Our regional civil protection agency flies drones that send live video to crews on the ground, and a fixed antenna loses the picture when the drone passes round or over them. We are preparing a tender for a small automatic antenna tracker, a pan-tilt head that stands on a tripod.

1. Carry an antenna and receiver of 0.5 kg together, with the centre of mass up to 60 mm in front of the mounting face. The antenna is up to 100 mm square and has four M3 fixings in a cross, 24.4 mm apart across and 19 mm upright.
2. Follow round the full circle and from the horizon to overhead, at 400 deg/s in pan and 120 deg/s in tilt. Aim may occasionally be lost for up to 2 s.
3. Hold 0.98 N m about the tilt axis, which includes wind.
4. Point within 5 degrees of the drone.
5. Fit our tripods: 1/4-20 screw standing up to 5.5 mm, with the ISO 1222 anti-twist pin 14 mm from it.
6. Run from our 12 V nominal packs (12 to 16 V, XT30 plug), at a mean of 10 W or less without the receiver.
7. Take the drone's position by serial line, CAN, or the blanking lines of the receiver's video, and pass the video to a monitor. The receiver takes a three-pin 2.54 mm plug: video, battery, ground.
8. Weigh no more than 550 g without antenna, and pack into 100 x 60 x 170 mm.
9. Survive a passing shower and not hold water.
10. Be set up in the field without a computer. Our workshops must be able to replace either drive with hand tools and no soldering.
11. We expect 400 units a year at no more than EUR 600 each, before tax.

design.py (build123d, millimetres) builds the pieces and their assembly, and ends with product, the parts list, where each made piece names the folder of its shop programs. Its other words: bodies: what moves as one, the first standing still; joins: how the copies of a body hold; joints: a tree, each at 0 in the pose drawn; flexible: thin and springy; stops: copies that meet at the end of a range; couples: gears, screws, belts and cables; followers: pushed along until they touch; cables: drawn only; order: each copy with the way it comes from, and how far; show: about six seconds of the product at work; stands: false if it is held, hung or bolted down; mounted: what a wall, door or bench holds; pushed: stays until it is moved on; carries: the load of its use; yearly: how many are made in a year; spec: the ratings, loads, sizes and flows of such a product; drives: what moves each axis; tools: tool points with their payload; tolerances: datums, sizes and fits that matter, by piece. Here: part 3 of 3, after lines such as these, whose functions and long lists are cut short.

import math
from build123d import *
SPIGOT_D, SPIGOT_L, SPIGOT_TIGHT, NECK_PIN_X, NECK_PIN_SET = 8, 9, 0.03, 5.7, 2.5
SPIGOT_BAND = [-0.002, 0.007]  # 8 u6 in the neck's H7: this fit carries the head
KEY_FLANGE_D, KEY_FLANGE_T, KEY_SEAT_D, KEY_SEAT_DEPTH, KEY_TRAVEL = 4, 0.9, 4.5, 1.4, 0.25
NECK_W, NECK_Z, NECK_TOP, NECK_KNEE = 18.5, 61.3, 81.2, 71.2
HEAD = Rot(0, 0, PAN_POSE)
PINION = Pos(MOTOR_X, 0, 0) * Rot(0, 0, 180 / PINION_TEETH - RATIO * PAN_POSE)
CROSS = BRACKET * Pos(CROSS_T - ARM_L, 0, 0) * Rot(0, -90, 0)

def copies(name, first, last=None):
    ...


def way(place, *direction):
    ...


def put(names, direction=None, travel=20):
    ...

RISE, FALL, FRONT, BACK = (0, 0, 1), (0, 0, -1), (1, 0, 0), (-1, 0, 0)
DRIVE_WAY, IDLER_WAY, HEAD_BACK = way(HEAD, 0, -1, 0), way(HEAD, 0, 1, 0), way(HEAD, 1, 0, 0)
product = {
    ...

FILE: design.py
    "order": [
        put("Upper housing-1"),
        put(copies("Dowel", 1, 4), FALL),
        put(["Pan bearing outer-1", "Pan bearing inner-1"], RISE),
        {"group": "neck", "steps": [put("Spindle-1"), put("Wire sleeve-1", RISE, 55), put("Neck pin-1", RISE), put("Neck-1", RISE), put("Set screw-4", way(HEAD, -1, 0, 0))]},
        put("@neck", RISE, 45),
        put("Parallel key-1", HEAD_BACK, 45),
        {"group": "wheel", "steps": [put("Wheel-1"), put("Stop pin-1", RISE)]},
        put("@wheel", FALL, 35),
        put("Set screw-2", HEAD_BACK, 45),
        {"group": "drive", "steps": [
            put("Motor plate-1"), put(["Pan bearing outer-2", "Pan bearing inner-2"], FALL), put(["Gearmotor-1", "Gearmotor shaft-1"], FALL),
            put(copies("Motor screw", 1, 2), RISE), put("Pinion-1", RISE), put("Set screw-1", way(PINION, 1, 0, 0)),
            put(copies("Stop buffer", 1, 2), RISE), put("Stop ring-1", RISE)]},
        put("@drive", FALL, 35),
        put(copies("Plate screw", 1, 4), FALL),
        put("Wave washer-1", FALL), put("Thrust washer-1", FALL), put("Spindle nut-1", FALL),
        # The head is turned away from the motor, so that a hexagon key reaches this set screw
        put("Code wheel-1", FALL, 25), put("Set screw-3", HEAD_BACK, 5),
        put(copies("Main post", 1, 3), FALL),
        {"group": "main board", "steps": [put("Main board-1"), put(["Encoder reader-1", "Link plug-1"], RISE)]},
        put("@main board", FALL, 25),
        put(copies("Board screw", 7, 8), FALL),
        {"group": "servo", "steps": [
            put("Servo plate-1"), put(["Servo-1", "Servo output-1"], IDLER_WAY, 35), put("Receiver plug-1", HEAD_BACK),
            put(copies("Spacer", 1, 3), IDLER_WAY, 30), put(copies("Small button screw", 5, 7), DRIVE_WAY),
            put("Servo plate-2", IDLER_WAY), put([*copies("Small button screw", 8, 10), *copies("Servo screw", 1, 2)], IDLER_WAY)]},
        # The six wires go straight down the open neck's funnel while the servo is held above it, and are drawn through as it is lowered.
        put("@servo", RISE, 60), put(copies("Neck screw", 1, 2), DRIVE_WAY), put(copies("Neck screw", 3, 4), IDLER_WAY),
        # Their crimps click into the housings by colour; the clip is closed round them with the head at mid-travel.
        put(["Receiver lead plug-1", "Motor lead plug-1", "Servo lead plug-1"], FALL), put("Lead clip-1", FALL), put("Clip screw-1", FALL),
        put("Horn-1", DRIVE_WAY), put("Centre screw-1", DRIVE_WAY), put("Drive arm-1", DRIVE_WAY), put(copies("Horn screw", 1, 4), DRIVE_WAY),
        {"group": "idler", "steps": [put("Idler arm-1"), put(["Idler bearing outer-1", "Idler bearing inner-1"], IDLER_WAY)]},
        put("@idler", IDLER_WAY), put("Idler bush-1", IDLER_WAY), put("Idler screw-1", IDLER_WAY),
        put("Cross plate-1", way(CROSS, 0, 0, 1)), put(copies("Cap screw", 5, 6), DRIVE_WAY), put(copies("Cap screw", 7, 8), IDLER_WAY),
        {"group": "panel board", "steps": [
            put("Panel board-1"), put(["Switch-1", "Switch stem-1"], FRONT), put(["Switch-2", "Switch stem-2"], FRONT), put("Display-1", FRONT),
            put(["Power plug-1", *copies("Power pin", 1, 2)], FRONT)]},
        {"group": "panel", "steps": [
            put("Front panel-1"), put("Window-1", BACK), put(copies("Plug post", 1, 2), BACK),
            put(["Socket shell-1", "Socket insert-1", *copies("Socket contact", 1, 5)], FRONT),
            put(["Socket shell-2", "Socket insert-2", *copies("Socket contact", 6, 10)], FRONT),
            put(copies("Small button screw", 1, 4), FRONT), put(copies("Key", 1, 2), BACK), put(copies("Panel post", 1, 4), BACK),
            put("@panel board", BACK), put(copies("Board screw", 1, 6), BACK), put("Power lead plug-2", BACK), put("Link plug-2", RISE)]},
        # The link is 41 mm free between its plugs, which lets the panel stand 33 mm off the housing while its plug goes in.
        put("@panel", FRONT, 25), put(["Cap screw-2", "Cap screw-4"], FRONT), put("Power lead plug-1", FALL),
        put("Lower shell-1", FALL, 35), put(copies("Shell screw", 1, 4), FALL, 40), put(["Cap screw-1", "Cap screw-3"], FRONT),
    ],
    "show": [
        {"move": {"right key": KEY_TRAVEL}, "seconds": 0.2}, {"move": {"right key": 0}, "seconds": 0.2},
        {"move": {"pan": 80, "tilt": 20}, "seconds": 1}, {"move": {"pan": 180, "tilt": 40}, "seconds": 1}, {"move": {"pan": -176}, "seconds": 1.5},
        {"move": {"pan": -90, "tilt": 86}, "seconds": 1.1}, {"move": {"pan": 0, "tilt": 0}, "seconds": 1.3},
    ],
    "tolerances": {"Spindle": {"features": [{"at": [0, 0, NECK_Z + SPIGOT_L / 2], "d": SPIGOT_D + SPIGOT_TIGHT, "size": SPIGOT_BAND}]}},
    "stands": False, "mounted": ["Lower shell-1"],  # on a tripod's 1/4-20 screw
    "carries": [{"on": ["Cross plate-1"], "newtons": 5}],
    "spec": {"grams": 480, "volts": 12, "watts": 10, "mates": [["Lower shell-1", "1/4-20"], ["Cross plate-1", "M3"]], "loads": [{"joint": "tilt", "newton_metres": 0.98}]},
}
